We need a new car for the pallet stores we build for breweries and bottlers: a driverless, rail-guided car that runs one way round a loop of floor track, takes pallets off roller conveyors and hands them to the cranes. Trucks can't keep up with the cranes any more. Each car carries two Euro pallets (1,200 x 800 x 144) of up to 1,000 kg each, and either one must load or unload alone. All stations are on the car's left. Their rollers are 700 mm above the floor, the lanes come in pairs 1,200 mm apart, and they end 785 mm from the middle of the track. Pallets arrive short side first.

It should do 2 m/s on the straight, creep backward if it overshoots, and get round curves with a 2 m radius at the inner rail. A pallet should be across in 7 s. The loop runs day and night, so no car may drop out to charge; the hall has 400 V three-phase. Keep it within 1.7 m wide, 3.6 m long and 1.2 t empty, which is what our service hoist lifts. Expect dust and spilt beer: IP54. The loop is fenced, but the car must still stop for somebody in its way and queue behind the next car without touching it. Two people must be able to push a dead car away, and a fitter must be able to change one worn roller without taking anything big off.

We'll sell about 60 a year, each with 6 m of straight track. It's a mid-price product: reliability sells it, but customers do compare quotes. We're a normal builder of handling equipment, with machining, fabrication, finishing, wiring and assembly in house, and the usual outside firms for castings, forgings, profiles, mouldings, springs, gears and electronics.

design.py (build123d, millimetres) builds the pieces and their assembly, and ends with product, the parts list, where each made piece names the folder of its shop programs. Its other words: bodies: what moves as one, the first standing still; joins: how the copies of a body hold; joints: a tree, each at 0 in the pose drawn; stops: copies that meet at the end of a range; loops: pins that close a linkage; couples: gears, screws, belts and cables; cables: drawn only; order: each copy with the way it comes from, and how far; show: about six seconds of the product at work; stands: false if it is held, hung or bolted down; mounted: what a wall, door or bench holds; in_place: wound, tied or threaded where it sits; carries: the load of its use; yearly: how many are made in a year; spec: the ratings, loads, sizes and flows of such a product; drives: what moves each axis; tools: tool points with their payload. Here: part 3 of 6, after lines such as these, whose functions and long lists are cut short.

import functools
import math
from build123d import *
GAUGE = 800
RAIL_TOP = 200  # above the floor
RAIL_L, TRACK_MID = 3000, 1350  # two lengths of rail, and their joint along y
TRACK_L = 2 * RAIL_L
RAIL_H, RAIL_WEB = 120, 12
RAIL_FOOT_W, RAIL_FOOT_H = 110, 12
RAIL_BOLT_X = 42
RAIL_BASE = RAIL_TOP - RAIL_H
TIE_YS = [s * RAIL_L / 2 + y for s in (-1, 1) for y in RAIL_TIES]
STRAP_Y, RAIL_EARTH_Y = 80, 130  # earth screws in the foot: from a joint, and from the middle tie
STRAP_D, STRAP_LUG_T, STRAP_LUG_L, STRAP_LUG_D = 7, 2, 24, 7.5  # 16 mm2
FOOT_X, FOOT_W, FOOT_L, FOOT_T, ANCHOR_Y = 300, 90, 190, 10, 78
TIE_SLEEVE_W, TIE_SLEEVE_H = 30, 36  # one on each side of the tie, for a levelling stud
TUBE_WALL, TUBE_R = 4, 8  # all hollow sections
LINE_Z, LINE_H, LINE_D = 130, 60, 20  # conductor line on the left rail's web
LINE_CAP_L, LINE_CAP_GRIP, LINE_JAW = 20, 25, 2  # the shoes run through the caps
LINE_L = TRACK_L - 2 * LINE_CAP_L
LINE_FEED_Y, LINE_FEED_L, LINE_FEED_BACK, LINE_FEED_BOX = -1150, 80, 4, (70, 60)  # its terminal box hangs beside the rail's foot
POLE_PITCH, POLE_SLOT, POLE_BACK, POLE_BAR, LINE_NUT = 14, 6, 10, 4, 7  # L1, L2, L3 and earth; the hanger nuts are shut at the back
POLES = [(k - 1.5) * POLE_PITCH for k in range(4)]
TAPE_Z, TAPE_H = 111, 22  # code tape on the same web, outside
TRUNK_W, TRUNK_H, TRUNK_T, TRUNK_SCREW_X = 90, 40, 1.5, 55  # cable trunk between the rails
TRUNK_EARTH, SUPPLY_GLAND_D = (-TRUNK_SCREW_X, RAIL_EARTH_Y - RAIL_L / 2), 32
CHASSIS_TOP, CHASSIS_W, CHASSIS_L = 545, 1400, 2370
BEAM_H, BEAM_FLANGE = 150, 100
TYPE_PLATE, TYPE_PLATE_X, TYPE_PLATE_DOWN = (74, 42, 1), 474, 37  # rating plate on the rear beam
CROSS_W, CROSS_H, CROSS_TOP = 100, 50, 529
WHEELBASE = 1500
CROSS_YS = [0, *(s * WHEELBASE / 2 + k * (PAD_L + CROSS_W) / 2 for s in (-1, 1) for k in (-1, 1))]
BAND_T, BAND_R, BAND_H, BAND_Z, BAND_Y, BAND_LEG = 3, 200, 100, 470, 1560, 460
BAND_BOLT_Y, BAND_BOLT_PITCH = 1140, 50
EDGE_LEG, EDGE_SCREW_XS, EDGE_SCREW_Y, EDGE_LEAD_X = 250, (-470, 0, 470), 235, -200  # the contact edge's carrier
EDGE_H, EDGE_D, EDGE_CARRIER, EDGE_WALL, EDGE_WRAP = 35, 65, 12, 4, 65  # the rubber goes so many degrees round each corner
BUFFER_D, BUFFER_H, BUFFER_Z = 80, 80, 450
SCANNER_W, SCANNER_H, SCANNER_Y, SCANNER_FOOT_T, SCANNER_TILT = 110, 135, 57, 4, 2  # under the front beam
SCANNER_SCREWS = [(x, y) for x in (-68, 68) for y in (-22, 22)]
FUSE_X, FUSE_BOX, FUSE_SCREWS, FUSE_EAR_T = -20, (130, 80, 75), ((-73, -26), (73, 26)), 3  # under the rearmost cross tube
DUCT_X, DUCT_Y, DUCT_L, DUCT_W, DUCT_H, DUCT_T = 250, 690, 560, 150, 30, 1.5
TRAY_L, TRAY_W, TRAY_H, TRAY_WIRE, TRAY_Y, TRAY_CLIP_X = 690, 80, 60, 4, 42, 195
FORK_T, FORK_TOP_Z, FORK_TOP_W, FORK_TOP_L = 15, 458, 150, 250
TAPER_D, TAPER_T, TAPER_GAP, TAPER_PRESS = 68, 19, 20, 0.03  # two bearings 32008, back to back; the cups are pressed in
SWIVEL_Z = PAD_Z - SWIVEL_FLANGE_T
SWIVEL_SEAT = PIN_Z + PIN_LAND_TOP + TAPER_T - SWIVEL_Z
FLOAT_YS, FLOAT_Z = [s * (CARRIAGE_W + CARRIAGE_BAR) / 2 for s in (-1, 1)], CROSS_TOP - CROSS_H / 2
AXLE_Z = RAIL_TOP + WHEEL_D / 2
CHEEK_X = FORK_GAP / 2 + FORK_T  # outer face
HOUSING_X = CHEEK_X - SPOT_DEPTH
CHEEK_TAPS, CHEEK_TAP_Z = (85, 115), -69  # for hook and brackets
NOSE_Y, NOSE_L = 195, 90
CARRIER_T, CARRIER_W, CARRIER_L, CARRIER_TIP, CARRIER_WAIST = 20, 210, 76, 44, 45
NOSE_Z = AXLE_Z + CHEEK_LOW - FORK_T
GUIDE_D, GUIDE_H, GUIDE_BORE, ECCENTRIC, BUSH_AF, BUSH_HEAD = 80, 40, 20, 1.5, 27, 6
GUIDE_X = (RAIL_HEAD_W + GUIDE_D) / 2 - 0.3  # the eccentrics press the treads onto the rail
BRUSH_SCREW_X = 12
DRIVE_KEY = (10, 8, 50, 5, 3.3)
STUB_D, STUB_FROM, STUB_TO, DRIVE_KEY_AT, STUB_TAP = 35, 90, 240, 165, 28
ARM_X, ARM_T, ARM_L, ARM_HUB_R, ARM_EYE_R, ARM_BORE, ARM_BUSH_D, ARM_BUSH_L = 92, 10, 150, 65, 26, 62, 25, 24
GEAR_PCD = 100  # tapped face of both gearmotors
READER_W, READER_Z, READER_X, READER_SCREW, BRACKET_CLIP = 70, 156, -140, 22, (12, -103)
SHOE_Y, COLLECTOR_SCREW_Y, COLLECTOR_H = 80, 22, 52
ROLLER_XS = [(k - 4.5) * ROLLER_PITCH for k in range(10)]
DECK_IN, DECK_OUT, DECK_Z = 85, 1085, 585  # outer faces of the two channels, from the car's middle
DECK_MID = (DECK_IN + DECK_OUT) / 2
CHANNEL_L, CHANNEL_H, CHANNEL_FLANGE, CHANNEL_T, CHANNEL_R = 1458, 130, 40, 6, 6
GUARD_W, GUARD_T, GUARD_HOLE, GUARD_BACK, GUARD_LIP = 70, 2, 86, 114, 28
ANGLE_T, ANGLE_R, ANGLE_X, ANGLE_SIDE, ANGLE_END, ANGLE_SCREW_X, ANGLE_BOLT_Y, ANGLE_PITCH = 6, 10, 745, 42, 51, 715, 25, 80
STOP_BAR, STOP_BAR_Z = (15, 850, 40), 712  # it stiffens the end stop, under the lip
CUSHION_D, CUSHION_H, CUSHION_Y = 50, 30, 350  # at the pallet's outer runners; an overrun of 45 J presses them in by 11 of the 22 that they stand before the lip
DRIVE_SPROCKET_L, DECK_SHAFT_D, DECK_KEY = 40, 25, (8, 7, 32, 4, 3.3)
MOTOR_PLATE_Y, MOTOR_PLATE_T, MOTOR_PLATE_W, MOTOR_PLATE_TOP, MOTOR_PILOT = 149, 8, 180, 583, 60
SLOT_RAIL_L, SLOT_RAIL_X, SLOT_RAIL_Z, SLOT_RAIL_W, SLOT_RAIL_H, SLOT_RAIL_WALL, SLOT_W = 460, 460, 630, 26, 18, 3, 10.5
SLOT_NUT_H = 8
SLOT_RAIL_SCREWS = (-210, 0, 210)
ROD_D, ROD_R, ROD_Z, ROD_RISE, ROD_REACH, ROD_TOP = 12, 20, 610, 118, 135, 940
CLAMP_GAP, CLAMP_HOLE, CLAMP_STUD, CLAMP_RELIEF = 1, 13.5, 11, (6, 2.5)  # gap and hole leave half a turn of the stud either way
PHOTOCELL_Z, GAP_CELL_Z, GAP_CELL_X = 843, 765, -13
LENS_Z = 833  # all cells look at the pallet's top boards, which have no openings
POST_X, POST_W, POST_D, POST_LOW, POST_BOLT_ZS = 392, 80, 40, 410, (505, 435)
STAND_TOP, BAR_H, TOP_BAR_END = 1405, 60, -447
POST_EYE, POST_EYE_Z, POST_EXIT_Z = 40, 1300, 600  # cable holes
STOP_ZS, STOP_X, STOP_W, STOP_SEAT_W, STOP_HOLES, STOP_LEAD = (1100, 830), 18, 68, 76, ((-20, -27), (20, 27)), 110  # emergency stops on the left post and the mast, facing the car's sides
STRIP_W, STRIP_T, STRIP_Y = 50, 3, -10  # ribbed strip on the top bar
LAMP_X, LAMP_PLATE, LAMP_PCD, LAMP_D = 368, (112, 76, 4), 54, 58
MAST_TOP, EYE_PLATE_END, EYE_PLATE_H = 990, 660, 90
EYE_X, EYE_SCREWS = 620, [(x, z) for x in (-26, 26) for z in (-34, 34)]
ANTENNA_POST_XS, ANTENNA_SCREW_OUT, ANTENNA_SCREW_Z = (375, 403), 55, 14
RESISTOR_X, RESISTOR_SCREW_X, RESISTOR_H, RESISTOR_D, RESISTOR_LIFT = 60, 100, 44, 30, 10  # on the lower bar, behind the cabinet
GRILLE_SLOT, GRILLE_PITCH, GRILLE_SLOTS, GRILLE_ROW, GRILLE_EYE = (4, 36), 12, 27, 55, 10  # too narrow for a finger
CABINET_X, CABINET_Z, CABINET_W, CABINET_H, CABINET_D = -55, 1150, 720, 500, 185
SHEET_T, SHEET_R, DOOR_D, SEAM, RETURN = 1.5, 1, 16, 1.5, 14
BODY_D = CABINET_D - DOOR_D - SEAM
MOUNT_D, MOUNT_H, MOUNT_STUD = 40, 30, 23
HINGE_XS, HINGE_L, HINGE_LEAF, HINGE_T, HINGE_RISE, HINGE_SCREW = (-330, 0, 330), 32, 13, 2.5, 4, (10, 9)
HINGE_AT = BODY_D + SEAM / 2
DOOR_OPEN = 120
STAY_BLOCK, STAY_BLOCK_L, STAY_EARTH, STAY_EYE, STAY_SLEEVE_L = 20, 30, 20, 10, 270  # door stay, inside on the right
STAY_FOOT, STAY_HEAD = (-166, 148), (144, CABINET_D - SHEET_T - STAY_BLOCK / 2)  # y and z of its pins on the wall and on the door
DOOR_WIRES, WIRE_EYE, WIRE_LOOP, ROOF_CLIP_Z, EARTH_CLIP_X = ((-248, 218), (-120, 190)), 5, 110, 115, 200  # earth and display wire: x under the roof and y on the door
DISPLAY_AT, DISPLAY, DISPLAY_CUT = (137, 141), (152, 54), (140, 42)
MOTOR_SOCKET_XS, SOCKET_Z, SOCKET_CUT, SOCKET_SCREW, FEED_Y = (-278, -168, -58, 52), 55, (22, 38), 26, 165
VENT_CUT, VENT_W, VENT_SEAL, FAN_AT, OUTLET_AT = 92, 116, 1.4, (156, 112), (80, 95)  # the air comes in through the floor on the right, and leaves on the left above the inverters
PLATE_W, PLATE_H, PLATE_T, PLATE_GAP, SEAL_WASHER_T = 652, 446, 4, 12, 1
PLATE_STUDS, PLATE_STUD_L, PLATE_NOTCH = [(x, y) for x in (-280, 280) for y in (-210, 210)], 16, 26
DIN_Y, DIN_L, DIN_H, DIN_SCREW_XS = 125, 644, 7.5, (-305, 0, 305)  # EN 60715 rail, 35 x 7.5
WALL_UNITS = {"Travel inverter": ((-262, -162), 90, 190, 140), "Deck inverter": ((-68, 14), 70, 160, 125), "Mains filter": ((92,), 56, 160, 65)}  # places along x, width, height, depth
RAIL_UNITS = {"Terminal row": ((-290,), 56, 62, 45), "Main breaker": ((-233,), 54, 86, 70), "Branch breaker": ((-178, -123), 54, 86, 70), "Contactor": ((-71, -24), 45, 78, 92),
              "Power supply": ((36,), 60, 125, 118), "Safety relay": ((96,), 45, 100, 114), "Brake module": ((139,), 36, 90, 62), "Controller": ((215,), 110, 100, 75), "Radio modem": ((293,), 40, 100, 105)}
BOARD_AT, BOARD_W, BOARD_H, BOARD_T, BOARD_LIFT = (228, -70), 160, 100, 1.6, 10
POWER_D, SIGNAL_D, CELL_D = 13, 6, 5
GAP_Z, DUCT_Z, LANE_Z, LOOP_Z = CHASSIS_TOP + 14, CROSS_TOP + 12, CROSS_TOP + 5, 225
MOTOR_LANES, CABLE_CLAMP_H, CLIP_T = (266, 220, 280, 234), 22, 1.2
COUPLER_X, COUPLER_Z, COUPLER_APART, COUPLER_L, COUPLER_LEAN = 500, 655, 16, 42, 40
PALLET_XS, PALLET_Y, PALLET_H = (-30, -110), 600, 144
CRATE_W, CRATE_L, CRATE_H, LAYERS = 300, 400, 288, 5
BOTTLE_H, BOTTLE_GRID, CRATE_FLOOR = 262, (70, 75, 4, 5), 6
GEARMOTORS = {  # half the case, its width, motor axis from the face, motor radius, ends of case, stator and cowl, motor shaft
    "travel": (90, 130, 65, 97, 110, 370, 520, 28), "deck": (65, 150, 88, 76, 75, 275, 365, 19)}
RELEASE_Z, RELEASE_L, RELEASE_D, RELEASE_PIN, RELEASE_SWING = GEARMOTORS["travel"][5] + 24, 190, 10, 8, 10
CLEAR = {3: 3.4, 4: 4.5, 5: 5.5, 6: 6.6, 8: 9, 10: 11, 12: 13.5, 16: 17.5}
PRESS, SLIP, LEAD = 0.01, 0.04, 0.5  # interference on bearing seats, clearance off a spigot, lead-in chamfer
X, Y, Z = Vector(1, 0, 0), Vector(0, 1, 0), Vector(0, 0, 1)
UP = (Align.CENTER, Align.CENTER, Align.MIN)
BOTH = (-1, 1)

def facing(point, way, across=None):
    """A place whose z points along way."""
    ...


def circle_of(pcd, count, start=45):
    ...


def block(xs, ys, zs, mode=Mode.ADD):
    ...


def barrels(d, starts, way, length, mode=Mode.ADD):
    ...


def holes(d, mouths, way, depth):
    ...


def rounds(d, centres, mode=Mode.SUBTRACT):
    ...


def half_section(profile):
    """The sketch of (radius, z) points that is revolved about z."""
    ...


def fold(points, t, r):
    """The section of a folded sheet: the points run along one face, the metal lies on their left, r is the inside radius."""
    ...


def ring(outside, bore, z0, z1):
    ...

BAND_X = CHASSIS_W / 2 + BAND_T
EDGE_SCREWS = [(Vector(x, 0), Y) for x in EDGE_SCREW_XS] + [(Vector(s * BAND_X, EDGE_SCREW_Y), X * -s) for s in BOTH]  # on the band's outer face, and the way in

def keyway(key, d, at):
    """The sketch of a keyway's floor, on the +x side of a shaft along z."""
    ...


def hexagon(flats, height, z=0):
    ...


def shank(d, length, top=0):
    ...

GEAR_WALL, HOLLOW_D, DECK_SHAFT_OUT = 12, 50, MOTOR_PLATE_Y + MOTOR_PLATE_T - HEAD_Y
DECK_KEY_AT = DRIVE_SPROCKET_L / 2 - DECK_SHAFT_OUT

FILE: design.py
def make_gear_case(kind):
    half, wide, axis, radius, nose, _, _, shaft = GEARMOTORS[kind]
    with BuildPart() as case:
        with BuildSketch():
            RectangleRounded(2 * half, 2 * half, 20)
        extrude(amount=wide)
        barrels(1.84 * radius, [(half - 4, 0, axis)], X, nose - half + 4)
        with BuildSketch(Plane.XY.offset(GEAR_WALL)):
            RectangleRounded(2 * half - 16, 2 * half - 16, 12)
        extrude(amount=wide - 2 * GEAR_WALL, mode=Mode.SUBTRACT)
        if kind == "deck":
            barrels(MOTOR_PILOT, [(0, 0, 0)], -Z, 4)
        holes(HOLLOW_D + 0.1, [(0, 0, -4)], Z, wide + (4 if kind == "travel" else 0))
        holes(shaft + 0.1, [(0, 0, axis)], X, nose)
        holes(8, circle_of(GEAR_PCD, 4), Z, GEAR_WALL)
    return case.part


def make_gear_output(kind):
    half, wide, axis, _, _, _, _, shaft = GEARMOTORS[kind]
    r, crown, face, low, high = HOLLOW_D / 2, half - 14, axis - shaft / 2 - 0.5, GEAR_WALL + 0.05, wide - GEAR_WALL - 0.05
    wheel = [(r, low), (r + 4, low), (r + 4, face - 18), (crown, face - 14), (crown, face), (crown - 16, face), (r, face - 6), (r, high - 4), (r + 4, high - 4), (r + 4, high), (r, high)]
    with BuildPart() as output:
        if kind == "travel":
            out = ARM_X + ARM_T - STUB_FROM
            revolve(half_section([(STUB_D / 2, -out), (r, -out), *wheel, (r, wide + out), (STUB_D / 2, wide + out)]), Axis.Z)
            block((0, STUB_D / 2 + DRIVE_KEY[4]), (-DRIVE_KEY[0] / 2, DRIVE_KEY[0] / 2), (-out, wide + out), Mode.SUBTRACT)
        else:
            stub, seat = (DECK_SHAFT_D - SLIP / 2) / 2, DRIVE_SPROCKET_L - DECK_SHAFT_OUT
            revolve(half_section([(0, -DECK_SHAFT_OUT), (stub - 1, -DECK_SHAFT_OUT), (stub, 1 - DECK_SHAFT_OUT), (stub, seat), (16, seat), (16, -4), (r, -4), *wheel, (r, wide - 5), (0, wide - 5)]), Axis.Z)
            extrude(keyway(DECK_KEY, DECK_SHAFT_D, DECK_KEY_AT), amount=DECK_KEY[1], mode=Mode.SUBTRACT)
    return output.part


MOTOR_GLANDS, GLAND_L = {"travel": [(X * 24, X)], "deck": [(Z * 50, Z), (Z * -50, -Z)]}, 16


def motor_box(kind):
    """The middle of the terminal box."""
    _, _, _, radius, nose, end, _, _ = GEARMOTORS[kind]
    return Vector(radius + 18, 0, (nose + end) / 2 - 5)


def make_motor_housing(kind):
    """Along z, with the terminal box toward +x."""
    _, _, _, radius, nose, end, _, shaft = GEARMOTORS[kind]
    with BuildPart() as housing:
        with BuildSketch(Plane.XY.offset(nose)):
            with PolarLocations(0, 10):
                Rectangle(2.2 * radius, 3, rotation=9)
            Circle(radius, mode=Mode.INTERSECT)
            Circle(radius - 12)
        extrude(amount=end - nose)
        block((radius - 22, radius + 42), (-50, 50), ((nose + end) / 2 - 55, (nose + end) / 2 + 45))
        for mouth, way in MOTOR_GLANDS[kind]:
            barrels(24, [motor_box(kind) + mouth], way, GLAND_L)
        holes(2 * radius - 36, [(0, 0, nose)], Z, end - nose - 10)
        holes(shaft + 0.1, [(0, 0, nose)], Z, end)
    return housing.part


def make_stator(kind):
    _, _, _, radius, nose, end, _, _ = GEARMOTORS[kind]
    out, bore = radius - 18, 0.5 * radius
    with BuildPart() as stator:
        revolve(half_section([(bore + 4, nose + 15), (out - 6, nose + 15), (out - 6, nose + 45), (out, nose + 45), (out, end - 55), (out - 6, end - 55), (out - 6, end - 25),
                              (bore + 4, end - 25), (bore + 4, end - 55), (bore, end - 55), (bore, nose + 45), (bore + 4, nose + 45)]), Axis.Z)
    return stator.part


def make_rotor(kind):
    """Pinion, squirrel cage, brake disc and fan on one shaft."""
    half, _, _, radius, nose, end, cowl, shaft = GEARMOTORS[kind]
    r, pack, tail = shaft / 2, 0.5 * radius - 0.4, cowl - 12
    with BuildPart() as rotor:
        revolve(half_section([(0, half - 30), (r - 2, half - 30), (r, half - 14), (r, nose + 0.05), (r + 4, nose + 0.05), (r + 4, nose + 45), (pack, nose + 45), (pack, end - 55), (r + 4, end - 55),
                              (r + 4, end - 10.05), (r, end - 10.05), (r, end + 0.3), (pack + 4, end + 0.3), (pack + 4, end + 9.7), (r, end + 9.7), (r, end + 56),
                              (0.8 * radius, end + 56), (0.8 * radius, end + 59), (r, end + 59), (r, end + 74), (6, end + 74), (6, tail), (0, tail)]), Axis.Z)
        with Locations((0, 0, end + 66)):
            with PolarLocations(0.55 * radius, 8):
                Box(0.45 * radius, 2, 15)
    return rotor.part


def make_brake(kind):
    _, _, _, radius, _, end, _, shaft = GEARMOTORS[kind]
    disc = 0.5 * radius + 6
    with BuildPart() as brake:
        revolve(half_section([(disc, end), (disc + 16, end), (disc + 16, end + 48), (shaft / 2 + 3, end + 48), (shaft / 2 + 3, end + 10), (disc, end + 10)]), Axis.Z)
        if kind == "travel":
            for s in BOTH:
                holes(RELEASE_PIN + 0.1, [(0, s * (disc + 4), RELEASE_Z)], Y * s, 12)
    return brake.part


def make_brake_release():
    """Its yoke pivots on the brake and draws the armature back."""
    brake = 0.5 * GEARMOTORS["travel"][3] + 22
    with BuildPart() as release:
        revolve(ring(2 * brake + 18, 2 * brake + 8, RELEASE_Z - 8, RELEASE_Z + 8), Axis.Z)
        block((RELEASE_PIN, RELEASE_L), (-RELEASE_L, RELEASE_L), (RELEASE_Z - 8, RELEASE_Z + 8), Mode.SUBTRACT)
        for s in BOTH:
            barrels(RELEASE_PIN, [(0, s * (brake - 11.9), RELEASE_Z)], Y * s, 18)
        barrels(RELEASE_D, [(-brake - 6, 0, RELEASE_Z)], -X, RELEASE_L - brake - 6)
        with Locations((-RELEASE_L, 0, RELEASE_Z)):
            Sphere(12.5)
    return release.part


def make_encoder():
    cowl = GEARMOTORS["travel"][6]
    with BuildPart() as encoder:
        revolve(half_section([(6.1, cowl - 50), (29, cowl - 50), (29, cowl - 1.5), (0, cowl - 1.5), (0, cowl - 10), (6.1, cowl - 10)]), Axis.Z)
    return encoder.part

def make_cowl(kind):
    _, _, _, radius, _, end, cowl, _ = GEARMOTORS[kind]
    with BuildPart() as hood:
        revolve(half_section([(radius, end - 20), (radius + 1.5, end - 20), (radius + 1.5, cowl - 12), (radius - 10, cowl), (0, cowl), (0, cowl - 1.5), (radius - 10.6, cowl - 1.5), (radius, cowl - 12.6)]), Axis.Z)
        with Locations((0, 0, cowl)):
            with PolarLocations(0.6 * radius, 18):
                Box(0.36 * radius, 7, 4, mode=Mode.SUBTRACT)  # air inlet
        if kind == "travel":
            swing, r = math.radians(RELEASE_SWING), RELEASE_D / 2
            block((-RELEASE_L, 0), (-r - 0.5, r + 0.5), (RELEASE_Z - r, RELEASE_Z + (radius + 1.5) * math.tan(swing) + r / math.cos(swing)), Mode.SUBTRACT)  # its ends stop the lever
    return hood.part


# ---------------------------------------------------------------- supply, sensors and fittings

def line_profile(ys):
    """It stands out from the web along +x."""
    block((0, LINE_D), ys, (-LINE_H / 2, LINE_H / 2))
    for z in POLES:
        block((POLE_BACK, LINE_D), ys, (z - POLE_SLOT / 2, z + POLE_SLOT / 2), Mode.SUBTRACT)


def make_conductor_line():
    with BuildPart() as line:
        line_profile((-LINE_L / 2, LINE_L / 2))
        block((0, LINE_FEED_BACK), [LINE_FEED_Y + s * LINE_FEED_L / 2 for s in BOTH], (-LINE_H / 2, LINE_H / 2), Mode.SUBTRACT)
        holes(5, [(0, y, 0) for y in TIE_YS], X, LINE_NUT)
    return line.part


def line_jaws(ys):
    for s in BOTH:
        block((0, LINE_D), ys, (s * LINE_H / 2, s * (LINE_H / 2 + LINE_JAW)))


def make_line_cap():
    """It covers the ends of the bars, and its jaws grip the line's edges."""
    with BuildPart() as cap:
        line_profile((0, LINE_CAP_L))
        block((0, POLE_BACK + POLE_BAR), (0, LINE_CAP_L), (-LINE_H / 2, LINE_H / 2))
        line_jaws((-LINE_CAP_GRIP, LINE_CAP_L))
    return cap.part


FEED_BOX_X, FEED_BOX_TOP = (RAIL_FOOT_W - RAIL_WEB) / 2 + 2, -LINE_H / 2 - LINE_JAW
FEED_GLANDS = [Vector(FEED_BOX_X + LINE_FEED_BOX[0], 0, FEED_BOX_TOP - LINE_FEED_BOX[1] / 2),  # supply, and earth wires to both rails and the trunk
               *[Vector(FEED_BOX_X + 15 + 20 * k, -LINE_FEED_L / 2, FEED_BOX_TOP - LINE_FEED_BOX[1] / 2) for k in range(3)]]


def make_line_feed():
    """It clamps onto the running line. Four insulated strips lead from the bars' backs over the rail's foot into its terminal box, below the collector's way."""
    ys, foot = (-LINE_FEED_L / 2, LINE_FEED_L / 2), RAIL_BASE + RAIL_FOOT_H - LINE_Z
    with BuildPart() as feed:
        block((0, LINE_FEED_BACK), ys, (-LINE_H / 2, LINE_H / 2))
        line_jaws(ys)
        block((0, FEED_BOX_X), ys, (foot + LEAD, FEED_BOX_TOP))
        block((FEED_BOX_X, FEED_BOX_X + LINE_FEED_BOX[0]), ys, (FEED_BOX_TOP - LINE_FEED_BOX[1], FEED_BOX_TOP))
        barrels(SUPPLY_GLAND_D, FEED_GLANDS[:1], X, GLAND_L)
        barrels(15, FEED_GLANDS[1:], -Y, GLAND_L)
    return feed.part


def make_strap_lug():
    """The wire leaves along +x."""
    with BuildPart() as lug:
        with BuildSketch():
            Circle(6)
            Rectangle(STRAP_LUG_L - 10, 12, align=(Align.MIN, Align.CENTER))
            Circle(3.2, mode=Mode.SUBTRACT)
        extrude(amount=STRAP_LUG_T)
        barrels(STRAP_LUG_D, [(STRAP_LUG_L, 0, STRAP_LUG_D / 2 + 0.1)], -X, 12)
    return lug.part


FUSE_GLANDS = [(Vector(-FUSE_BOX[0] / 2, 0, 39), -X), (Vector(0, FUSE_BOX[1] / 2, 39), Y)]  # from the collector, and to the cabinet


def make_fuse_box():
    with BuildPart() as box:
        with BuildSketch():
            RectangleRounded(*FUSE_BOX[:2], 6)
        extrude(amount=FUSE_BOX[2])
        with Locations(*FUSE_SCREWS):
            Box(20, 16, FUSE_EAR_T, align=UP)
        for mouth, way in FUSE_GLANDS:
            barrels(24, [mouth], way, GLAND_L)
        holes(CLEAR[4], FUSE_SCREWS, Z, FUSE_EAR_T)
    return box.part


def make_bar(xs, ys, zs):
    with BuildPart() as bar:
        block(xs, ys, zs)
    return bar.part


TRUNK_GLAND = Vector(-TRUNK_W / 2, LINE_FEED_Y, TRUNK_H / 2)


def make_cable_trunk():
    with BuildPart() as trunk:
        block((-TRUNK_W / 2, TRUNK_W / 2), (-TRACK_L / 2, TRACK_L / 2), (0, TRUNK_H))
        block((TRUNK_T - TRUNK_W / 2, TRUNK_W / 2 - TRUNK_T), (-TRACK_L / 2, TRACK_L / 2), (TRUNK_T, TRUNK_H - TRUNK_T), Mode.SUBTRACT)
        with Locations(*[(TRUNK_SCREW_X - 1, y, 0) for y in TIE_YS], (TRUNK_EARTH[0] + 1, TRUNK_EARTH[1], 0)):
            Box(20, 30, TRUNK_T, align=UP)
        barrels(SUPPLY_GLAND_D, [TRUNK_GLAND], -X, GLAND_L)
        holes(CLEAR[4], [(TRUNK_SCREW_X, y, 0) for y in TIE_YS], Z, TRUNK_T)
        holes(CLEAR[6], [TRUNK_EARTH], Z, TRUNK_T)
    return trunk.part


SHOE_X = RAIL_WEB / 2 + POLE_BACK + POLE_BAR - CHEEK_X  # the shoes' faces, from the collector's back


def make_collector():
    """Eight sprung arms, two to a pole."""
    with BuildPart() as collector:
        block((-8, 0), (-42, 42), (-COLLECTOR_H / 2, COLLECTOR_H / 2))
        for s in BOTH:
            with BuildSketch(*[Plane.XY.offset(z - 4) for z in POLES]):
                Polygon(*[(-8, s * 6), (-8, s * 16), (-26, s * (SHOE_Y - 10)), (-26, s * (SHOE_Y + 25)), (-34, s * (SHOE_Y + 25)), (-34, s * (SHOE_Y - 25)), (-28, s * (SHOE_Y - 25))][::s], align=None)
            extrude(amount=8)
        barrels(6, [(-7, s * 37, z) for s in BOTH for z in POLES], -X, 11)  # springs
        barrels(19, [(0, 0, 0)], X, GLAND_L)
        holes(5, [(0, s * COLLECTOR_SCREW_Y, 0) for s in BOTH], -X, 8)
    return collector.part


def make_code_reader():
    with BuildPart() as reader:
        block((-25, 25), (-READER_W / 2, READER_W / 2), (-READER_W, 0))
        fillet(reader.edges().filter_by(Axis.X), 5)
        barrels(34, [(25, 0, TAPE_Z - READER_Z)], X, 3)
        holes(5, [(0, s * READER_SCREW, 0) for s in BOTH], -Z, 8)
    return reader.part


def make_rail_brush():
    """Its bristles sweep the rail; they are drawn just clear of it"""
    with BuildPart() as brush:
        block((-30, 30), (0, 10), (-FORK_T / 2 - 4, FORK_T / 2))
        block((-28, 28), (2, 8), (RAIL_TOP + 0.2 - NOSE_Z - FORK_T / 2, 0))
        holes(CLEAR[6], [(s * BRUSH_SCREW_X, 0, 0) for s in BOTH], Y, 10)
    return brush.part


def make_wire_tray():
    w, r = TRAY_W / 2, TRAY_WIRE / 2
    xs = [(k - 3.5) * (TRAY_L - 10) / 7 for k in range(8)]
    with BuildPart() as tray:
        barrels(TRAY_WIRE, [(-TRAY_L / 2, s * y, z) for s in BOTH for y, z in ((12, r), (w - r, TRAY_H / 2 - 4), (w - r, TRAY_H - r))], X, TRAY_L)
        with BuildSketch(*[Plane.YZ.offset(x - 1.5) for x in xs]):
            add(fold([(3 - w, TRAY_H), (3 - w, 3), (w - 3, 3), (w - 3, TRAY_H)], 3, 4))
        extrude(amount=3)
        with Locations(*[(s * TRAY_CLIP_X, 0, 0) for s in BOTH]):
            Box(36, 40, 7, align=UP)  # hold-down clips
        holes(CLEAR[6], [(s * TRAY_CLIP_X, 0, 0) for s in BOTH], Z, 7)
    return tray.part


def make_edge_carrier():
    """It lies on the band's outer face."""
    x, y = BAND_X + EDGE_CARRIER, -EDGE_CARRIER
    with BuildPart() as carrier:
        extrude(fold([(-x, EDGE_LEG), (-x, y), (x, y), (x, EDGE_LEG)], EDGE_CARRIER, BAND_R + BAND_T), amount=EDGE_H / 2, both=True)
        barrels(10, [(EDGE_LEAD_X, 0, 0)], Y, GLAND_L)
        for mouth, way in EDGE_SCREWS:
            holes(5, [mouth], -way, 9)
    return carrier.part


def make_contact_edge():
    """The switching strip lies in its nose, and the hollow behind that is its stroke. It is as wide as the decks."""
    radius, deep = BAND_R + BAND_T, EDGE_D - EDGE_CARRIER
    x = BAND_X - radius
    with BuildPart() as edge:
        with BuildLine() as path:
            Line((0, 0), (x, 0))
            CenterArc((x, radius), radius, -90, EDGE_WRAP)
        with BuildSketch(Plane((0, -EDGE_CARRIER, 0), x_dir=-Y, z_dir=X)):
            Rectangle(deep - EDGE_H / 2, EDGE_H, align=(Align.MIN, Align.CENTER))
            rounds(EDGE_H, [(deep - EDGE_H / 2, 0)], Mode.ADD)
            with Locations((deep / 2, 0)):
                SlotOverall(deep - 2 * EDGE_WALL, EDGE_H - 2 * EDGE_WALL, mode=Mode.SUBTRACT)
        sweep(path=path.line)
        mirror(about=Plane.YZ)
    return edge.part


SCANNER_HEAD = Pos(0, 0, SCANNER_FOOT_T - 1) * Rot(SCANNER_TILT, 0, 0)
SCANNER_PLUG = Vector(-SCANNER_W / 2, 0, 30)


def make_scanner():
    """It hangs head down on its alignment bracket, and looks along +y. Its field is taught round the two rails."""
    with BuildPart() as head:
        with BuildSketch():
            RectangleRounded(SCANNER_W, SCANNER_W, 12)
        extrude(amount=75)
        revolve(half_section([(0, 75), (36, 75), (48, SCANNER_H - 12), (48, SCANNER_H), (0, SCANNER_H)]), Axis.Z)  # window
        barrels(15, [SCANNER_PLUG], -X, GLAND_L)
    with BuildPart() as scanner:
        add(SCANNER_HEAD * head.part)
        Box(SCANNER_W + 46, 60, SCANNER_FOOT_T, align=UP)
        holes(CLEAR[6], SCANNER_SCREWS, Z, SCANNER_FOOT_T)
    return scanner.part


def make_stud_plate(d, thread, length, t):
    with BuildPart() as plate:
        Cylinder(d / 2, t, align=UP)
        revolve(shank(thread, length), Axis.Z)
    return plate.part


def make_buffer_rubber(d, h):
    with BuildPart() as rubber:
        revolve(half_section([(0, 3), (d / 2, 3), (0.46 * d, h), (0, h)]), Axis.Z)
        fillet(rubber.edges().sort_by(Axis.Z)[-1], 0.1 * d)
    return rubber.part


def make_mount_rubber():
    with BuildPart() as rubber:
        barrels(MOUNT_D, [(0, 0, 2)], Z, MOUNT_H - 4)
    return rubber.part


def make_plate_spacer():
    """Its collar is welded to the cabinet's back; the mounting plate hangs on its stud."""
    return make_stud_plate(20, 8, PLATE_STUD_L, PLATE_GAP)


STOP_GLANDS = [(Vector(x, -STOP_W / 2, 26), -Y) for x in (-16, 16)]  # to the cabinet, and to the contact edge


def make_stop_box():
    with BuildPart() as box:
        Box(STOP_W, STOP_W, 53, align=UP)
        fillet(box.edges().filter_by(Axis.Z), 4)
        barrels(29.5, [(0, 0, 53)], Z, 11)
        for mouth, way in STOP_GLANDS:
            barrels(16, [mouth], way, GLAND_L)
        holes(CLEAR[4], STOP_HOLES, Z, 8)
        holes(9, [(x, y, 8) for x, y in STOP_HOLES], Z, 45)
    return box.part


def make_stop_button():
    with BuildPart() as button:
        revolve(half_section([(0, 64), (11, 64), (11, 73), (20, 76), (20, 92), (0, 92)]), Axis.Z)
        fillet(button.edges().sort_by(Axis.Z)[-1], 6)
    return button.part


def make_blanking_cap():
    r = GUARD_HOLE / 2 - 0.1
    with BuildPart() as cap:
        revolve(half_section([(0, 0), (r - 1.5, 0), (r - 1.5, -9), (r - 0.5, -9), (r + 0.6, -GUARD_T - 0.1), (r, -GUARD_T - 0.1), (r, 0), (r + 2, 0), (r + 1, 2), (0, 2)]), Axis.Z)
    return cap.part


def make_tube_plug(w, h):
    with BuildPart() as plug:
        with BuildSketch():
            RectangleRounded(w, h, TUBE_R)
        extrude(amount=3)
        with BuildSketch():
            RectangleRounded(w - 2 * TUBE_WALL - 2.4, h - 2 * TUBE_WALL - 2.4, 3)
        extrude(amount=-17)
        with BuildSketch(*[Plane.XY.offset(-z) for z in (5, 10, 15)]):
            RectangleRounded(w - 2 * TUBE_WALL, h - 2 * TUBE_WALL, TUBE_R - TUBE_WALL)  # ribs, as the tube bends them
        extrude(amount=0.9)
        with BuildSketch():
            RectangleRounded(w - 2 * TUBE_WALL - 5.6, h - 2 * TUBE_WALL - 5.6, 1.5)
        extrude(amount=-17, mode=Mode.SUBTRACT)
    return plug.part


def make_grommet():
    r = POST_EYE / 2
    with BuildPart() as grommet:
        revolve(half_section([(r - 3, 2), (r + 2, 2), (r + 3, 0), (r, 0), (r, -TUBE_WALL), (r + 1, -TUBE_WALL), (r - 1, -TUBE_WALL - 2), (r - 3, -TUBE_WALL - 2)]), Axis.Z)
    return grommet.part


def make_lead_grommet():
    r = GRILLE_EYE / 2
    with BuildPart() as grommet:
        revolve(half_section([(r - 1.5, 2), (r + 1, 2), (r + 2, 0), (r, 0), (r, -SHEET_T), (r + 2, -SHEET_T), (r + 1, -SHEET_T - 2), (r - 1.5, -SHEET_T - 2)]), Axis.Z)
    return grommet.part


STRIP_L = POST_X + POST_W / 2 - LAMP_PLATE[0] - TOP_BAR_END


def make_top_strip():
    with BuildPart() as strip:
        with BuildSketch(Plane.YZ):
            Rectangle(STRIP_W, STRIP_T, align=(Align.CENTER, Align.MIN))
            with Locations((0, STRIP_T)):
                with GridLocations(STRIP_W / 3, 0, 2, 1):
                    Rectangle(4, STRIP_T, mode=Mode.SUBTRACT)
        extrude(amount=STRIP_L)
    return strip.part


def make_cable_clamp():
    with BuildPart() as clamp:
        Box(84, 20, CABLE_CLAMP_H, align=UP)
        holes(POWER_D, [(DUCT_X - x, -10, DUCT_Z - CROSS_TOP - DUCT_T) for x in MOTOR_LANES], Y, 20)
        holes(CLEAR[4], [(0, 0, 0)], Z, CABLE_CLAMP_H)
    return clamp.part


def make_cable_clip(d):
    """The cable runs along x, beside the screw."""
    with BuildPart() as clip:
        with BuildSketch(Plane.YZ):
            with Locations((7, 0)):
                Rectangle(14 + d / 2 + 3, CLIP_T, align=(Align.MAX, Align.MIN))
            rounds(d + 2 * CLIP_T, [clip_eye(d)], Mode.ADD)
            rounds(d, [clip_eye(d)])
        extrude(amount=7, both=True)
        holes(CLEAR[4], [(0, 0, 0)], Z, CLIP_T)
    return clip.part


def make_wire_clip():
    """The wire runs along x."""
    with BuildPart() as clip:
        with BuildSketch():
            RectangleRounded(20, 20, 2)
        extrude(amount=1.5)
        block((-5, 5), (-3, 3), (1.5, WIRE_EYE))
        barrels(7, [(-5, 0, WIRE_EYE)], X, 10)
        holes(4, [(-5, 0, WIRE_EYE)], X, 10)
    return clip.part


def clip_eye(d):
    return -9 - d / 2, d / 2 + CLIP_T


def make_cable_tie():
    across = 2 * POWER_D + 1
    with BuildPart() as tie:
        with BuildSketch(Plane.YZ):
            RectangleRounded(across + 2.4, across + 2.4, POWER_D / 2 + 1.2)
            with Locations((0, across / 2 + 2)):
                Rectangle(7, 4)
            RectangleRounded(across, across, POWER_D / 2, mode=Mode.SUBTRACT)
        extrude(amount=2.4, both=True)
    return tie.part


def make_cable_coupler():
    r = CELL_D / 2
    with BuildPart() as coupler:
        revolve(half_section([(r, 0), (4.5, 0), (6.5, 10), (6.5, COUPLER_L - 12), (7.5, COUPLER_L - 12), (7.5, COUPLER_L - 3), (4.5, COUPLER_L), (r, COUPLER_L)]), Axis.Z)
    return coupler.part


def make_slot_nut():
    with BuildPart() as nut:
        Box(22, SLOT_RAIL_W - 2 * SLOT_RAIL_WALL - 0.6, SLOT_NUT_H, align=UP)
        holes(8, [(0, 0, 0)], Z, SLOT_NUT_H)
    return nut.part


def make_photocell():
    """Its holder's thread is at the origin; it stands out along +z, looks along +x, and y is up."""
    with BuildPart() as cell:
        block((-11, 11), (-18, 60), (0, 38))
        chamfer(cell.edges().filter_by(Axis.Y), 3)
        barrels(12, [(0, -18, 26)], -Y, 14)  # M12 plug
        barrels(14, [(11, LENS_Z - PHOTOCELL_Z, 26)], X, 1)  # lens
        holes(8, [(0, 0, 0)], Z, CLAMP_STUD + 2)
    return cell.part


def make_gap_cell():
    """Its side lens looks along +y, across the deck's open edge."""
    lens = LENS_Z - GAP_CELL_Z
    with BuildPart() as cell:
        revolve(ring(18, ROD_D, -8, 8), Axis.Z)
        barrels(12, [(GAP_CELL_X, 0, -10)], Z, lens + 18)
        barrels(9, [(GAP_CELL_X, 0, lens)], Y, 7)
        block((0, 9), (-3, 3), (-8, 8), Mode.SUBTRACT)
    return cell.part


JUNCTION_PORTS = [(k - 3.5) * 22 for k in range(8)]


def make_junction_box():
    half = SLOT_RAIL_SCREWS[-1] / 2
    with BuildPart() as box:
        block((-half - 8, half + 8), (-15, 15), (0, 6))
        block((8 - half, half - 8), (-15, 15), (0, 18))
        barrels(14, [(x, 0, 18) for x in JUNCTION_PORTS], Z, 14)
        holes(CLEAR[5], [(s * half, 0, 0) for s in BOTH], Z, 6)
    return box.part


def make_distance_sensor():
    with BuildPart() as sensor:
        Box(76, EYE_PLATE_H + 4, 45, align=UP)
        fillet(sensor.edges().filter_by(Axis.Z), 6)
        barrels(26, [(0, s * 18, 45) for s in BOTH], Z, 2)
        holes(5, EYE_SCREWS, Z, 8)
    return sensor.part


def make_antenna():
    with BuildPart() as antenna:
        block((-18, 18), (-50, 50), (0, 32))
        fillet(antenna.edges().filter_by(Axis.Y).group_by(Axis.Z)[-1], 10)
        holes(4, [(0, s * ANTENNA_SCREW_Z, 0) for s in BOTH], Z, 7)
    return antenna.part


def make_lamp_foot():
    with BuildPart() as foot:
        revolve(half_section([(5, -5), (6.8, -5), (6.8, 0), (35, 0), (35, 10), (16, 10), (14, 14), (14, 30), (10, 30), (10, 19), (5, 19)]), Axis.Z)
        holes(CLEAR[4], circle_of(LAMP_PCD, 2, 90), Z, 10)
    return foot.part


def make_lamp_socket():
    with BuildPart() as socket:
        revolve(half_section([(7, 20), (10, 20), (10, 30), (16, 30), (LAMP_D / 2, 42), (LAMP_D / 2, 58), (0, 58), (0, 45), (7, 45)]), Axis.Z)
    return socket.part


def make_lamp_cap():
    with BuildPart() as cap:
        barrels(LAMP_D, [(0, 0, 158)], Z, 16)
        fillet(cap.edges().sort_by(Axis.Z)[-1], 5)
    return cap.part


def make_braking_resistor():
    with BuildPart() as resistor:
        block((-RESISTOR_SCREW_X - 10, RESISTOR_SCREW_X + 10), (-RESISTOR_H / 2, RESISTOR_H / 2), (0, 2))
        block((10 - RESISTOR_SCREW_X, RESISTOR_SCREW_X - 10), (-RESISTOR_H / 2, RESISTOR_H / 2), (0, RESISTOR_D))
        holes(CLEAR[4], [(s * RESISTOR_SCREW_X, 0, 0) for s in BOTH], Z, 2)
    return resistor.part


# ---------------------------------------------------------------- in and on the cabinet

HOOD_L, FEED_PINS = 95, [(x, y, 12) for x in (-5, 5) for y in (-10, 10)]


def make_power_socket():
    with BuildPart() as socket:
        block((-16, 16), (-32, 32), (1, 12))
        block((0.2 - SOCKET_CUT[0] / 2, SOCKET_CUT[0] / 2 - 0.2), (0.2 - SOCKET_CUT[1] / 2, SOCKET_CUT[1] / 2 - 0.2), (-14, 1))
        holes(4, [(0, s * SOCKET_SCREW, 1) for s in BOTH], Z, 9)
    return socket.part


def make_power_plug():
    with BuildPart() as plug:
        block((-14, 14), (-22, 22), (12, 68))
        fillet(plug.edges().filter_by(Axis.Z), 5)
        block((-17, 17), (-12, 12), (12, 26))  # locking lever
        add(hexagon(24, 8, 68))
        barrels(23, [(0, 0, 68)], Z, HOOD_L - 68)
    return plug.part


def make_feed_inlet():
    """The pins are on the cabinet, so that the live cable ends in shrouded sockets."""
    with BuildPart() as inlet:
        add(make_power_socket())
        barrels(4, FEED_PINS, Z, 12)
    return inlet.part


def make_feed_plug():
    with BuildPart() as plug:
        add(make_power_plug())
        block((-17, 17), (-12, 34), (16, 22))  # the lever's bow
        holes(4.1, FEED_PINS, Z, 14)
    return plug.part


def make_signal_socket():
    with BuildPart() as socket:
        add(hexagon(19, 5))
        barrels(15, [(0, 0, 0)], Z, 14)
        revolve(shank(16, 10), Axis.Z)
        holes(12, [(0, 0, 14)], -Z, 8)
    return socket.part


def make_signal_plug():
    with BuildPart() as plug:
        revolve(half_section([(0, 7), (6, 7), (6, 14), (7.5, 14), (7.5, 25), (6.5, 25), (6.5, 44), (4.5, 54), (0, 54)]), Axis.Z)
    return plug.part


def make_gland():
    with BuildPart() as gland:
        add(hexagon(20, 6))
        barrels(18, [(0, 0, 0)], Z, 22)
        revolve(shank(16, 8), Axis.Z)
        holes(8.2, [(0, 0, -8)], Z, 30)
    return gland.part


def make_isolator():
    with BuildPart() as switch:
        block((-24, 24), (-30, 30), (-70, -SHEET_T))
        holes(22, [(0, 0, -SHEET_T)], -Z, 12)
    return switch.part


def make_isolator_handle():
    with BuildPart() as handle:
        Cylinder(30, 10, align=UP)
        block((-27, 27), (-7, 7), (10, 32))
        revolve(shank(22, 12), Axis.Z)
    return handle.part


RESET_D, RESET_DEPTH, RESET_SEAL = 29.5, 52, 0.8


def make_reset_contact():
    with BuildPart() as contact:
        block((-15, 15), (-20, 20), (-RESET_DEPTH, -SHEET_T))
        holes(22, [(0, 0, -SHEET_T)], -Z, 18)
    return contact.part


def make_reset_button():
    with BuildPart() as button:
        barrels(RESET_D, [(0, 0, RESET_SEAL)], Z, 11 - RESET_SEAL)
        Cylinder(11, RESET_SEAL, align=UP)
        revolve(ring(24, 22, 9, 11), Axis.Z, mode=Mode.SUBTRACT)
        revolve(shank(22, 18), Axis.Z)
    return button.part


def make_vent(depth):
    """A slotted grille that snaps into a square cut-out."""
    w = VENT_CUT / 2 - 0.1
    with BuildPart() as vent:
        block((-VENT_W / 2, VENT_W / 2), (-VENT_W / 2, VENT_W / 2), (VENT_SEAL, 5))
        block((-w, w), (-w, w), (-depth, VENT_SEAL))
        with BuildSketch(Plane.YZ):
            Polygon((-w, -8), (w, -8), (w + 0.6, -SHEET_T - 0.1), (-w - 0.6, -SHEET_T - 0.1), align=None)  # catches
        extrude(amount=10, both=True)
        block((1.5 - w, w - 1.5), (1.5 - w, w - 1.5), (-depth, 2), Mode.SUBTRACT)
        with GridLocations(0, 9, 1, 10):
            Box(2 * w - 6, 6, 12, mode=Mode.SUBTRACT)
    return vent.part


def make_filter_fan():
    with BuildPart() as fan:
        add(make_vent(40))
        barrels(36, [(0, 0, -40)], Z, 25)
        block((1 - VENT_CUT / 2, VENT_CUT / 2 - 1), (-2, 2), (-40, -37))
        with Locations((0, 0, -25)):
            with PolarLocations(29, 7):
                Box(26, 1.5, 18, rotation=(40, 0, 0))
    return fan.part


def make_vent_gasket():
    with BuildPart() as gasket:
        with BuildSketch():
            Rectangle(VENT_W - 2, VENT_W - 2)
            Rectangle(VENT_CUT + 6, VENT_CUT + 6, mode=Mode.SUBTRACT)
        extrude(amount=VENT_SEAL)
    return gasket.part


def make_socket_gasket():
    with BuildPart() as gasket:
        with BuildSketch():
            Rectangle(32, 64)
            Rectangle(SOCKET_CUT[0] - 0.4, SOCKET_CUT[1] - 0.4, mode=Mode.SUBTRACT)
            rounds(CLEAR[4], [(0, s * SOCKET_SCREW) for s in BOTH])
        extrude(amount=1)
    return gasket.part


def make_gasket():
    with BuildPart() as gasket:
        with BuildSketch():
            RectangleRounded(CABINET_W - 10, CABINET_H - 10, 10)
            RectangleRounded(CABINET_W - 26, CABINET_H - 26, 2, mode=Mode.SUBTRACT)
        extrude(amount=CABINET_D - SHEET_T - BODY_D)
    return gasket.part


def hinge_leaf(side, knuckles):
    """The pin runs along x through the origin; the leaf lies toward side along z."""
    with BuildPart() as leaf:
        with BuildSketch(Plane.XZ.offset(HINGE_RISE)):
            with Locations((0, side * (SEAM + HINGE_LEAF) / 2)):
                RectangleRounded(HINGE_L, HINGE_LEAF, 3)
        extrude(amount=-HINGE_T)
        holes(7.4, [(-HINGE_L / 2, 0, 0)], X, HINGE_L)
        for x0, x1 in knuckles:
            barrels(7, [(x0, 0, 0)], X, x1 - x0)
            block((x0, x1), (-HINGE_RISE, HINGE_T - HINGE_RISE), (side * SEAM / 2, side * 5))
        with Locations(*[facing((s * HINGE_SCREW[0], HINGE_T - HINGE_RISE, side * HINGE_SCREW[1]), Y) for s in BOTH]):
            CounterSinkHole(CLEAR[3] / 2, 3.36, HINGE_T, 90)
    return leaf.part


def make_fixed_leaf():
    with BuildPart() as leaf:
        add(hinge_leaf(-1, [(-13, -5.05), (5.05, 13)]))
        barrels(3, [(-6, 0, 0)], X, 12)
    return leaf.part


def make_door_leaf():
    with BuildPart() as leaf:
        add(hinge_leaf(1, [(-5, 5)]))
        holes(3.05, [(-5, 0, 0)], X, 10)
    return leaf.part


def stay_length(degrees):
    """From pin to pin, with the door opened so far."""
    pivot = Vector(CABINET_H / 2 + HINGE_RISE, HINGE_AT)
    return (pivot + (Vector(STAY_HEAD) - pivot).rotate(Axis.Z, -degrees) - Vector(STAY_FOOT)).length


STAY_SHUT, STAY_STROKE, STAY_LIP = stay_length(0), stay_length(DOOR_OPEN) - stay_length(0), STAY_SLEEVE_L - 6


def stay_eye(x, way):
    with Locations((x, 0, 0)):
        Cylinder(6, STAY_EYE - 0.2)
    block((x, x + way * 16), (-4, 4), (-3.5, 3.5))
    holes(6.1, [(x, 0, -STAY_EYE / 2)], Z, STAY_EYE)


def make_stay_sleeve():
    with BuildPart() as sleeve:
        stay_eye(0, 1)
        barrels(12, [(16, 0, 0)], X, STAY_SLEEVE_L - 16)
        holes(9, [(20, 0, 0)], X, STAY_LIP - 20)
        holes(7.1, [(STAY_LIP, 0, 0)], X, STAY_SLEEVE_L - STAY_LIP)
    return sleeve.part


def make_stay_bar():
    """Its collar meets the sleeve's lip when the door is open."""
    collar = STAY_LIP - STAY_STROKE
    with BuildPart() as bar:
        stay_eye(STAY_SHUT, -1)
        barrels(7, [(collar, 0, 0)], X, STAY_SHUT - 14 - collar)
        barrels(8.9, [(collar, 0, 0)], -X, 10)
    return bar.part


TONGUE_Z = BODY_D - SHEET_T - CABINET_D


def make_lock_housing():
    with BuildPart() as housing:
        revolve(half_section([(6.05, -16), (10, -16), (10, 0), (14, 0), (14, 3), (12, 5), (8.05, 5), (8.05, -4), (6.05, -4)]), Axis.Z)
        block((-1.5, 10), (-1.5, 10), (-16, -14), Mode.SUBTRACT)  # a quarter turn for the insert's lug
    return housing.part


def make_lock_insert():
    with BuildPart() as insert:
        revolve(half_section([(0, TONGUE_Z), (8, TONGUE_Z), (8, -16.05), (6, -16.05), (6, -3.95), (8, -3.95), (8, 1), (0, 1)]), Axis.Z)
        block((-4, 4), (-4, 4), (TONGUE_Z - 2.8, TONGUE_Z))
        block((5, 7.8), (-1.5, 1.5), (-16.05, -14.2))
        block((-5, 5), (-1.5, 1.5), (1, 4))  # for a double-bit key
        holes(5, [(0, 0, TONGUE_Z - 2.8)], Z, 12)
    return insert.part


def make_lock_tongue():
    with BuildPart() as tongue:
        with BuildSketch(Plane.XY.offset(TONGUE_Z)):
            with Locations((0, -8)):
                RectangleRounded(16, 34, 5)
            Rectangle(8.05, 8.05, mode=Mode.SUBTRACT)
        extrude(amount=-3)
    return tongue.part


def make_display():
    w, h = DISPLAY_CUT[0] / 2 - 0.1, DISPLAY_CUT[1] / 2 - 0.1
    with BuildPart() as display:
        Box(*DISPLAY, 3, align=UP)
        block((-w, w), (-h, h), (-28, 0))
        with BuildSketch(Plane.YZ):
            Polygon((-h, -8), (h, -8), (h + 0.6, -SHEET_T - 0.1), (-h - 0.6, -SHEET_T - 0.1), align=None)  # catches
        extrude(amount=20, both=True)
        block((-68, 68), (-19, 19), (2, 3), Mode.SUBTRACT)
    return display.part


def make_wall_unit(name):
    _, w, h, d = WALL_UNITS[name]
    with BuildPart() as unit:
        block((-w / 2, w / 2), (-h / 2, h / 2), (0, d))
        block((-w / 2 + 8, w / 2 - 8), (-h / 2 - 16, h / 2 + 16), (0, 3))
        with Locations(*[(0, s * h / 2, d) for s in BOTH]):
            Box(w - 10, 40, 0.5 * d, mode=Mode.SUBTRACT)  # terminal decks
        if "inverter" in name:
            with Locations((0, 0, 22)):
                with GridLocations(10, 0, w // 10 - 1, 1):
                    Box(6, h, 30, mode=Mode.SUBTRACT)  # air ways of the heat sink
            block((-w / 2 + 12, w / 2 - 12), (0, 45), (d, d + 3))  # keypad
        holes(CLEAR[4], [(0, s * (h / 2 + 8), 0) for s in BOTH], Z, 3)
    return unit.part


def make_din_rail():
    half = [(17.5, DIN_H), (12.5, DIN_H), (12.5, 1)]
    under = [(13.5, 0), (13.5, DIN_H - 1), (17.5, DIN_H - 1)]
    with BuildPart() as rail:
        with BuildSketch(Plane.YZ):
            Polygon(*under, *half, *[(-y, z) for y, z in (under + half)[::-1]], align=None)
        extrude(amount=DIN_L / 2, both=True)
        holes(CLEAR[4], [(x, 0, 0) for x in DIN_SCREW_XS], Z, 1)
    return rail.part


def make_rail_unit(name):
    """Switchgear that clips onto the mounting rail, whose face is z = 0."""
    _, w, h, d = RAIL_UNITS[name]
    half = [(17.55, 0), (17.55, -1.05), (16.9, -1.05), (17.9, -4), (h / 2, -4), (h / 2, 0.65 * d), (h / 2 - 18, 0.65 * d), (h / 2 - 18, d)]
    poles = max(round(w / 18), 1)
    with BuildPart() as unit:
        with BuildSketch(Plane.YZ):
            Polygon(*half, *[(-y, z) for y, z in half[::-1]], align=None)
        extrude(amount=w / 2, both=True)
        holes(6, [((k - (poles - 1) / 2) * w / poles, s * (h / 2 - 9), 0.65 * d) for k in range(poles) for s in BOTH], -Z, 5)  # terminal screws
    return unit.part


def make_earth_lug():
    with BuildPart() as lug:
        revolve(ring(12, 6.4, 0, 1), Axis.Z)
        block((-2.5, 2.5), (4.5, 12), (0, 1))
        barrels(5, [(0, 10, 2.5)], Y, 10)
    return lug.part


def make_standoff():
    with BuildPart() as standoff:
        add(hexagon(5.5, BOARD_LIFT))
        revolve(shank(3, 6), Axis.Z)
        holes(3, [(0, 0, BOARD_LIFT)], -Z, 6)
    return standoff.part


# ---------------------------------------------------------------- load

def make_pallet():
    """EPAL 1200 x 800 x 144."""
    runners, rows = ((-350, 100), (0, 145), (350, 100)), (-527.5, 0, 527.5)
    with BuildPart() as pallet:
        for y, w in runners:
            block((-600, 600), (y - w / 2, y + w / 2), (0, 22))
            with Locations(*[(x, y, 22) for x in rows]):
                Box(145, w, 78, align=UP)
        with Locations(*[(x, 0, 100) for x in rows]):
            Box(145, 800, 22, align=UP)
        for y, w in ((-327.5, 145), (-164, 100), (0, 145), (164, 100), (327.5, 145)):
            block((-600, 600), (y - w / 2, y + w / 2), (122, PALLET_H))
    return pallet.part

def make_crate():
    w, long = CRATE_W - 2, CRATE_L - 2
    with BuildPart() as crate:
        with BuildSketch():
            RectangleRounded(w, long, 12)
        extrude(amount=CRATE_H)
        with BuildSketch(Plane.XY.offset(CRATE_FLOOR)):
            Rectangle(w - 16, long - 16)
        extrude(amount=CRATE_H, mode=Mode.SUBTRACT)
        with BuildSketch(Plane.XY.offset(205)):
            with Locations(*[(s * x, k * y) for x, y in ((73, long / 2 - 11), (w / 2 - 11, 101)) for s in BOTH for k in BOTH]):
                Rectangle(10, 10)  # ribs beside the hand holes
        extrude(amount=70)
        with BuildSketch(Plane.XY.offset(14)):
            RectangleRounded(w, long, 12)
            RectangleRounded(w - 3, long - 3, 10.5, mode=Mode.SUBTRACT)  # sunk band for the sleeve
        extrude(amount=146, mode=Mode.SUBTRACT)
        for plane, side in ((Plane.XZ, 105), (Plane.YZ, 130)):
            with BuildSketch(plane):
                with Locations((0, 226)):
                    SlotOverall(124, 52)  # hand hole
                with Locations(*[(s * side, 212) for s in BOTH]):
                    SlotOverall(84, 42, rotation=90)
            extrude(amount=CRATE_L, both=True, mode=Mode.SUBTRACT)
    return crate.part


def make_bottles():
    with BuildPart() as bottles:
        revolve(half_section([(0, 0), (34, 0), (34, 150), (17, 195), (13, BOTTLE_H), (0, BOTTLE_H)]), Axis.Z)
    with BuildPart() as twenty:
        with GridLocations(*BOTTLE_GRID):
            add(bottles.part)
    return twenty.part


def make_crown_corks():
    with BuildPart() as corks:
        with GridLocations(*BOTTLE_GRID):
            Cone(15, 13.5, 6, align=UP)
    return corks.part


# ---------------------------------------------------------------- where the copies stand

ORIGIN = Location()
TURNED = Rot(0, 0, 180)
TRACK = Pos(0, TRACK_MID, RAIL_BASE)
RAILS = [TRACK * Pos(s * GAUGE / 2, 0, 0) for s in BOTH]
FEET = [Pos(s * FOOT_X, TRACK_MID + y, 0) for y in TIE_YS for s in BOTH]
TIE_SLEEVE_Z = RAIL_BASE - TUBE_R - TIE_SLEEVE_H
SLIDING_YS = [y for y in TIE_YS if abs(y) != RAIL_L / 2]
LINE = Pos(RAIL_WEB / 2 - GAUGE / 2, TRACK_MID, LINE_Z)
LINE_FEED = LINE * Pos(0, LINE_FEED_Y, 0)
LINE_WASHERS = [LINE * facing((-RAIL_WEB, y, 0), -X) for y in TIE_YS]
# Earth lugs on the inner side of the rails' feet: by the feed and on both sides of the joint, left and right; and one on the trunk
STRAP_LUGS = [*[rail * facing((-s * RAIL_BOLT_X, y, RAIL_FOOT_H), Z, X * -s) for rail, s in zip(RAILS, BOTH) for y in (RAIL_EARTH_Y - RAIL_L / 2, -STRAP_Y, STRAP_Y)],
              TRACK * facing((*TRUNK_EARTH, TRUNK_T), Z, -X)]
ENDS = [ORIGIN, TURNED]  # rear and front
BEAMS = [end * Pos(0, -CHASSIS_L / 2, CHASSIS_TOP) for end in ENDS]
BANDS = [end * Pos(0, -BAND_Y, BAND_Z) for end in ENDS]
BAND_BOLTS = [band * facing((s * BAND_X, BAND_Y - BAND_BOLT_Y, k * BAND_BOLT_PITCH / 2), X * s) for band in BANDS for s in BOTH for k in BOTH]
EDGE_WASHERS = [band * facing(mouth + way * BAND_T, way) for band in BANDS for mouth, way in EDGE_SCREWS]
BUFFERS = [beam * facing((0, 0, BUFFER_Z - CHASSIS_TOP), -Y) for beam in BEAMS]
SCANNER = BEAMS[1] * facing((0, SCANNER_Y, -BEAM_H), -Z)
TARGET = BEAMS[0] * Pos(0, SCANNER_Y, -BEAM_H)
TYPE_SEAT = BEAMS[0] * facing((TYPE_PLATE_X, 0, -TYPE_PLATE_DOWN), -Y)
FUSES = facing((FUSE_X, CROSS_YS[1], CROSS_TOP - CROSS_H), -Z)
UNITS = [Pos(sx * GAUGE / 2, sy * WHEELBASE / 2, 0) for sx in BOTH for sy in BOTH]  # left rear, left front, right rear, right front
FLOATS = [unit * facing((0, y, FLOAT_Z), X) for unit in UNITS[2:] for y in FLOAT_YS]
AXLES = [unit * Pos(0, 0, AXLE_Z) for unit in UNITS]
SHAFTS = [axle * facing((0, 0, 0), X, Y if k != 1 else -Y) for k, axle in enumerate(AXLES)]  # the x of the two driven ones points to the car's middle
SIDES = [[shaft, shaft * Rot(180, 0, 0)] for shaft in SHAFTS]
HOUSINGS = [side * Pos(0, 0, HOUSING_X) for pair in SIDES for side in pair]
NOSES = [axle * end * Pos(0, NOSE_Y, NOSE_Z - AXLE_Z) for axle in AXLES for end in ENDS]
CARRIERS = [nose * Pos(0, 0, -CARRIER_T) for nose in NOSES]
GUIDES = [carrier * Pos(s * GUIDE_X, -ECCENTRIC, -BUSH_HEAD) for carrier in CARRIERS for s in BOTH]
GUIDE_FEET = [guide * Pos(0, 0, -GUIDE_H) for guide in GUIDES]
TAPERS = [unit * place for unit in UNITS for place in (facing((0, 0, SWIVEL_Z + SWIVEL_SEAT), -Z), Pos(0, 0, SWIVEL_Z + SWIVEL_SEAT + TAPER_GAP))]
ARMS = [shaft * Pos(0, 0, ARM_X) for shaft in SHAFTS[:2]]
HOOKS = [axle * Pos(-CHEEK_X, sum(CHEEK_TAPS) / 2, 0) for axle in AXLES]
READER_BRACKET = AXLES[1] * Pos(-CHEEK_X, -sum(CHEEK_TAPS) / 2, 0)
READER = UNITS[1] * Pos(READER_X, -sum(CHEEK_TAPS) / 2, READER_Z)
COLLECTOR = UNITS[0] * Pos(CHEEK_X, 0, LINE_Z)
BRUSHES = [NOSES[k] * Pos(0, NOSE_L / 2, FORK_T / 2) for k in (2, 6)]

DECKS = [TURNED, ORIGIN]  # rear and front, chain sides together
FITTED = [range(1, 10), range(9)]  # the last place on the right has no roller
SPARE_XS = [ROLLER_XS[0], ROLLER_XS[-1]]
CHAIN_CHANNELS = [deck * Pos(0, DECK_IN, DECK_Z) for deck in DECKS]
PLAIN_CHANNELS = [deck * Pos(0, DECK_OUT, DECK_Z) * TURNED for deck in DECKS]
CHANNELS = [channel for pair in zip(CHAIN_CHANNELS, PLAIN_CHANNELS) for channel in pair]
CORNERS = [channel * Pos(s * ANGLE_X, -ANGLE_T, CHANNEL_H / 2) * Rot(0, 90 - 90 * s, 0) for channel in CHANNELS for s in BOTH]
END_STOPS = [Pos(ANGLE_X, s * DECK_MID, DECK_Z) for s in BOTH]
STOP_BARS = [Pos(ANGLE_X - STOP_BAR[0] / 2, s * DECK_MID, STOP_BAR_Z) for s in BOTH]
CUSHIONS = [bar * facing((-STOP_BAR[0] / 2, s * CUSHION_Y, 0), -X) for bar in STOP_BARS for s in BOTH]
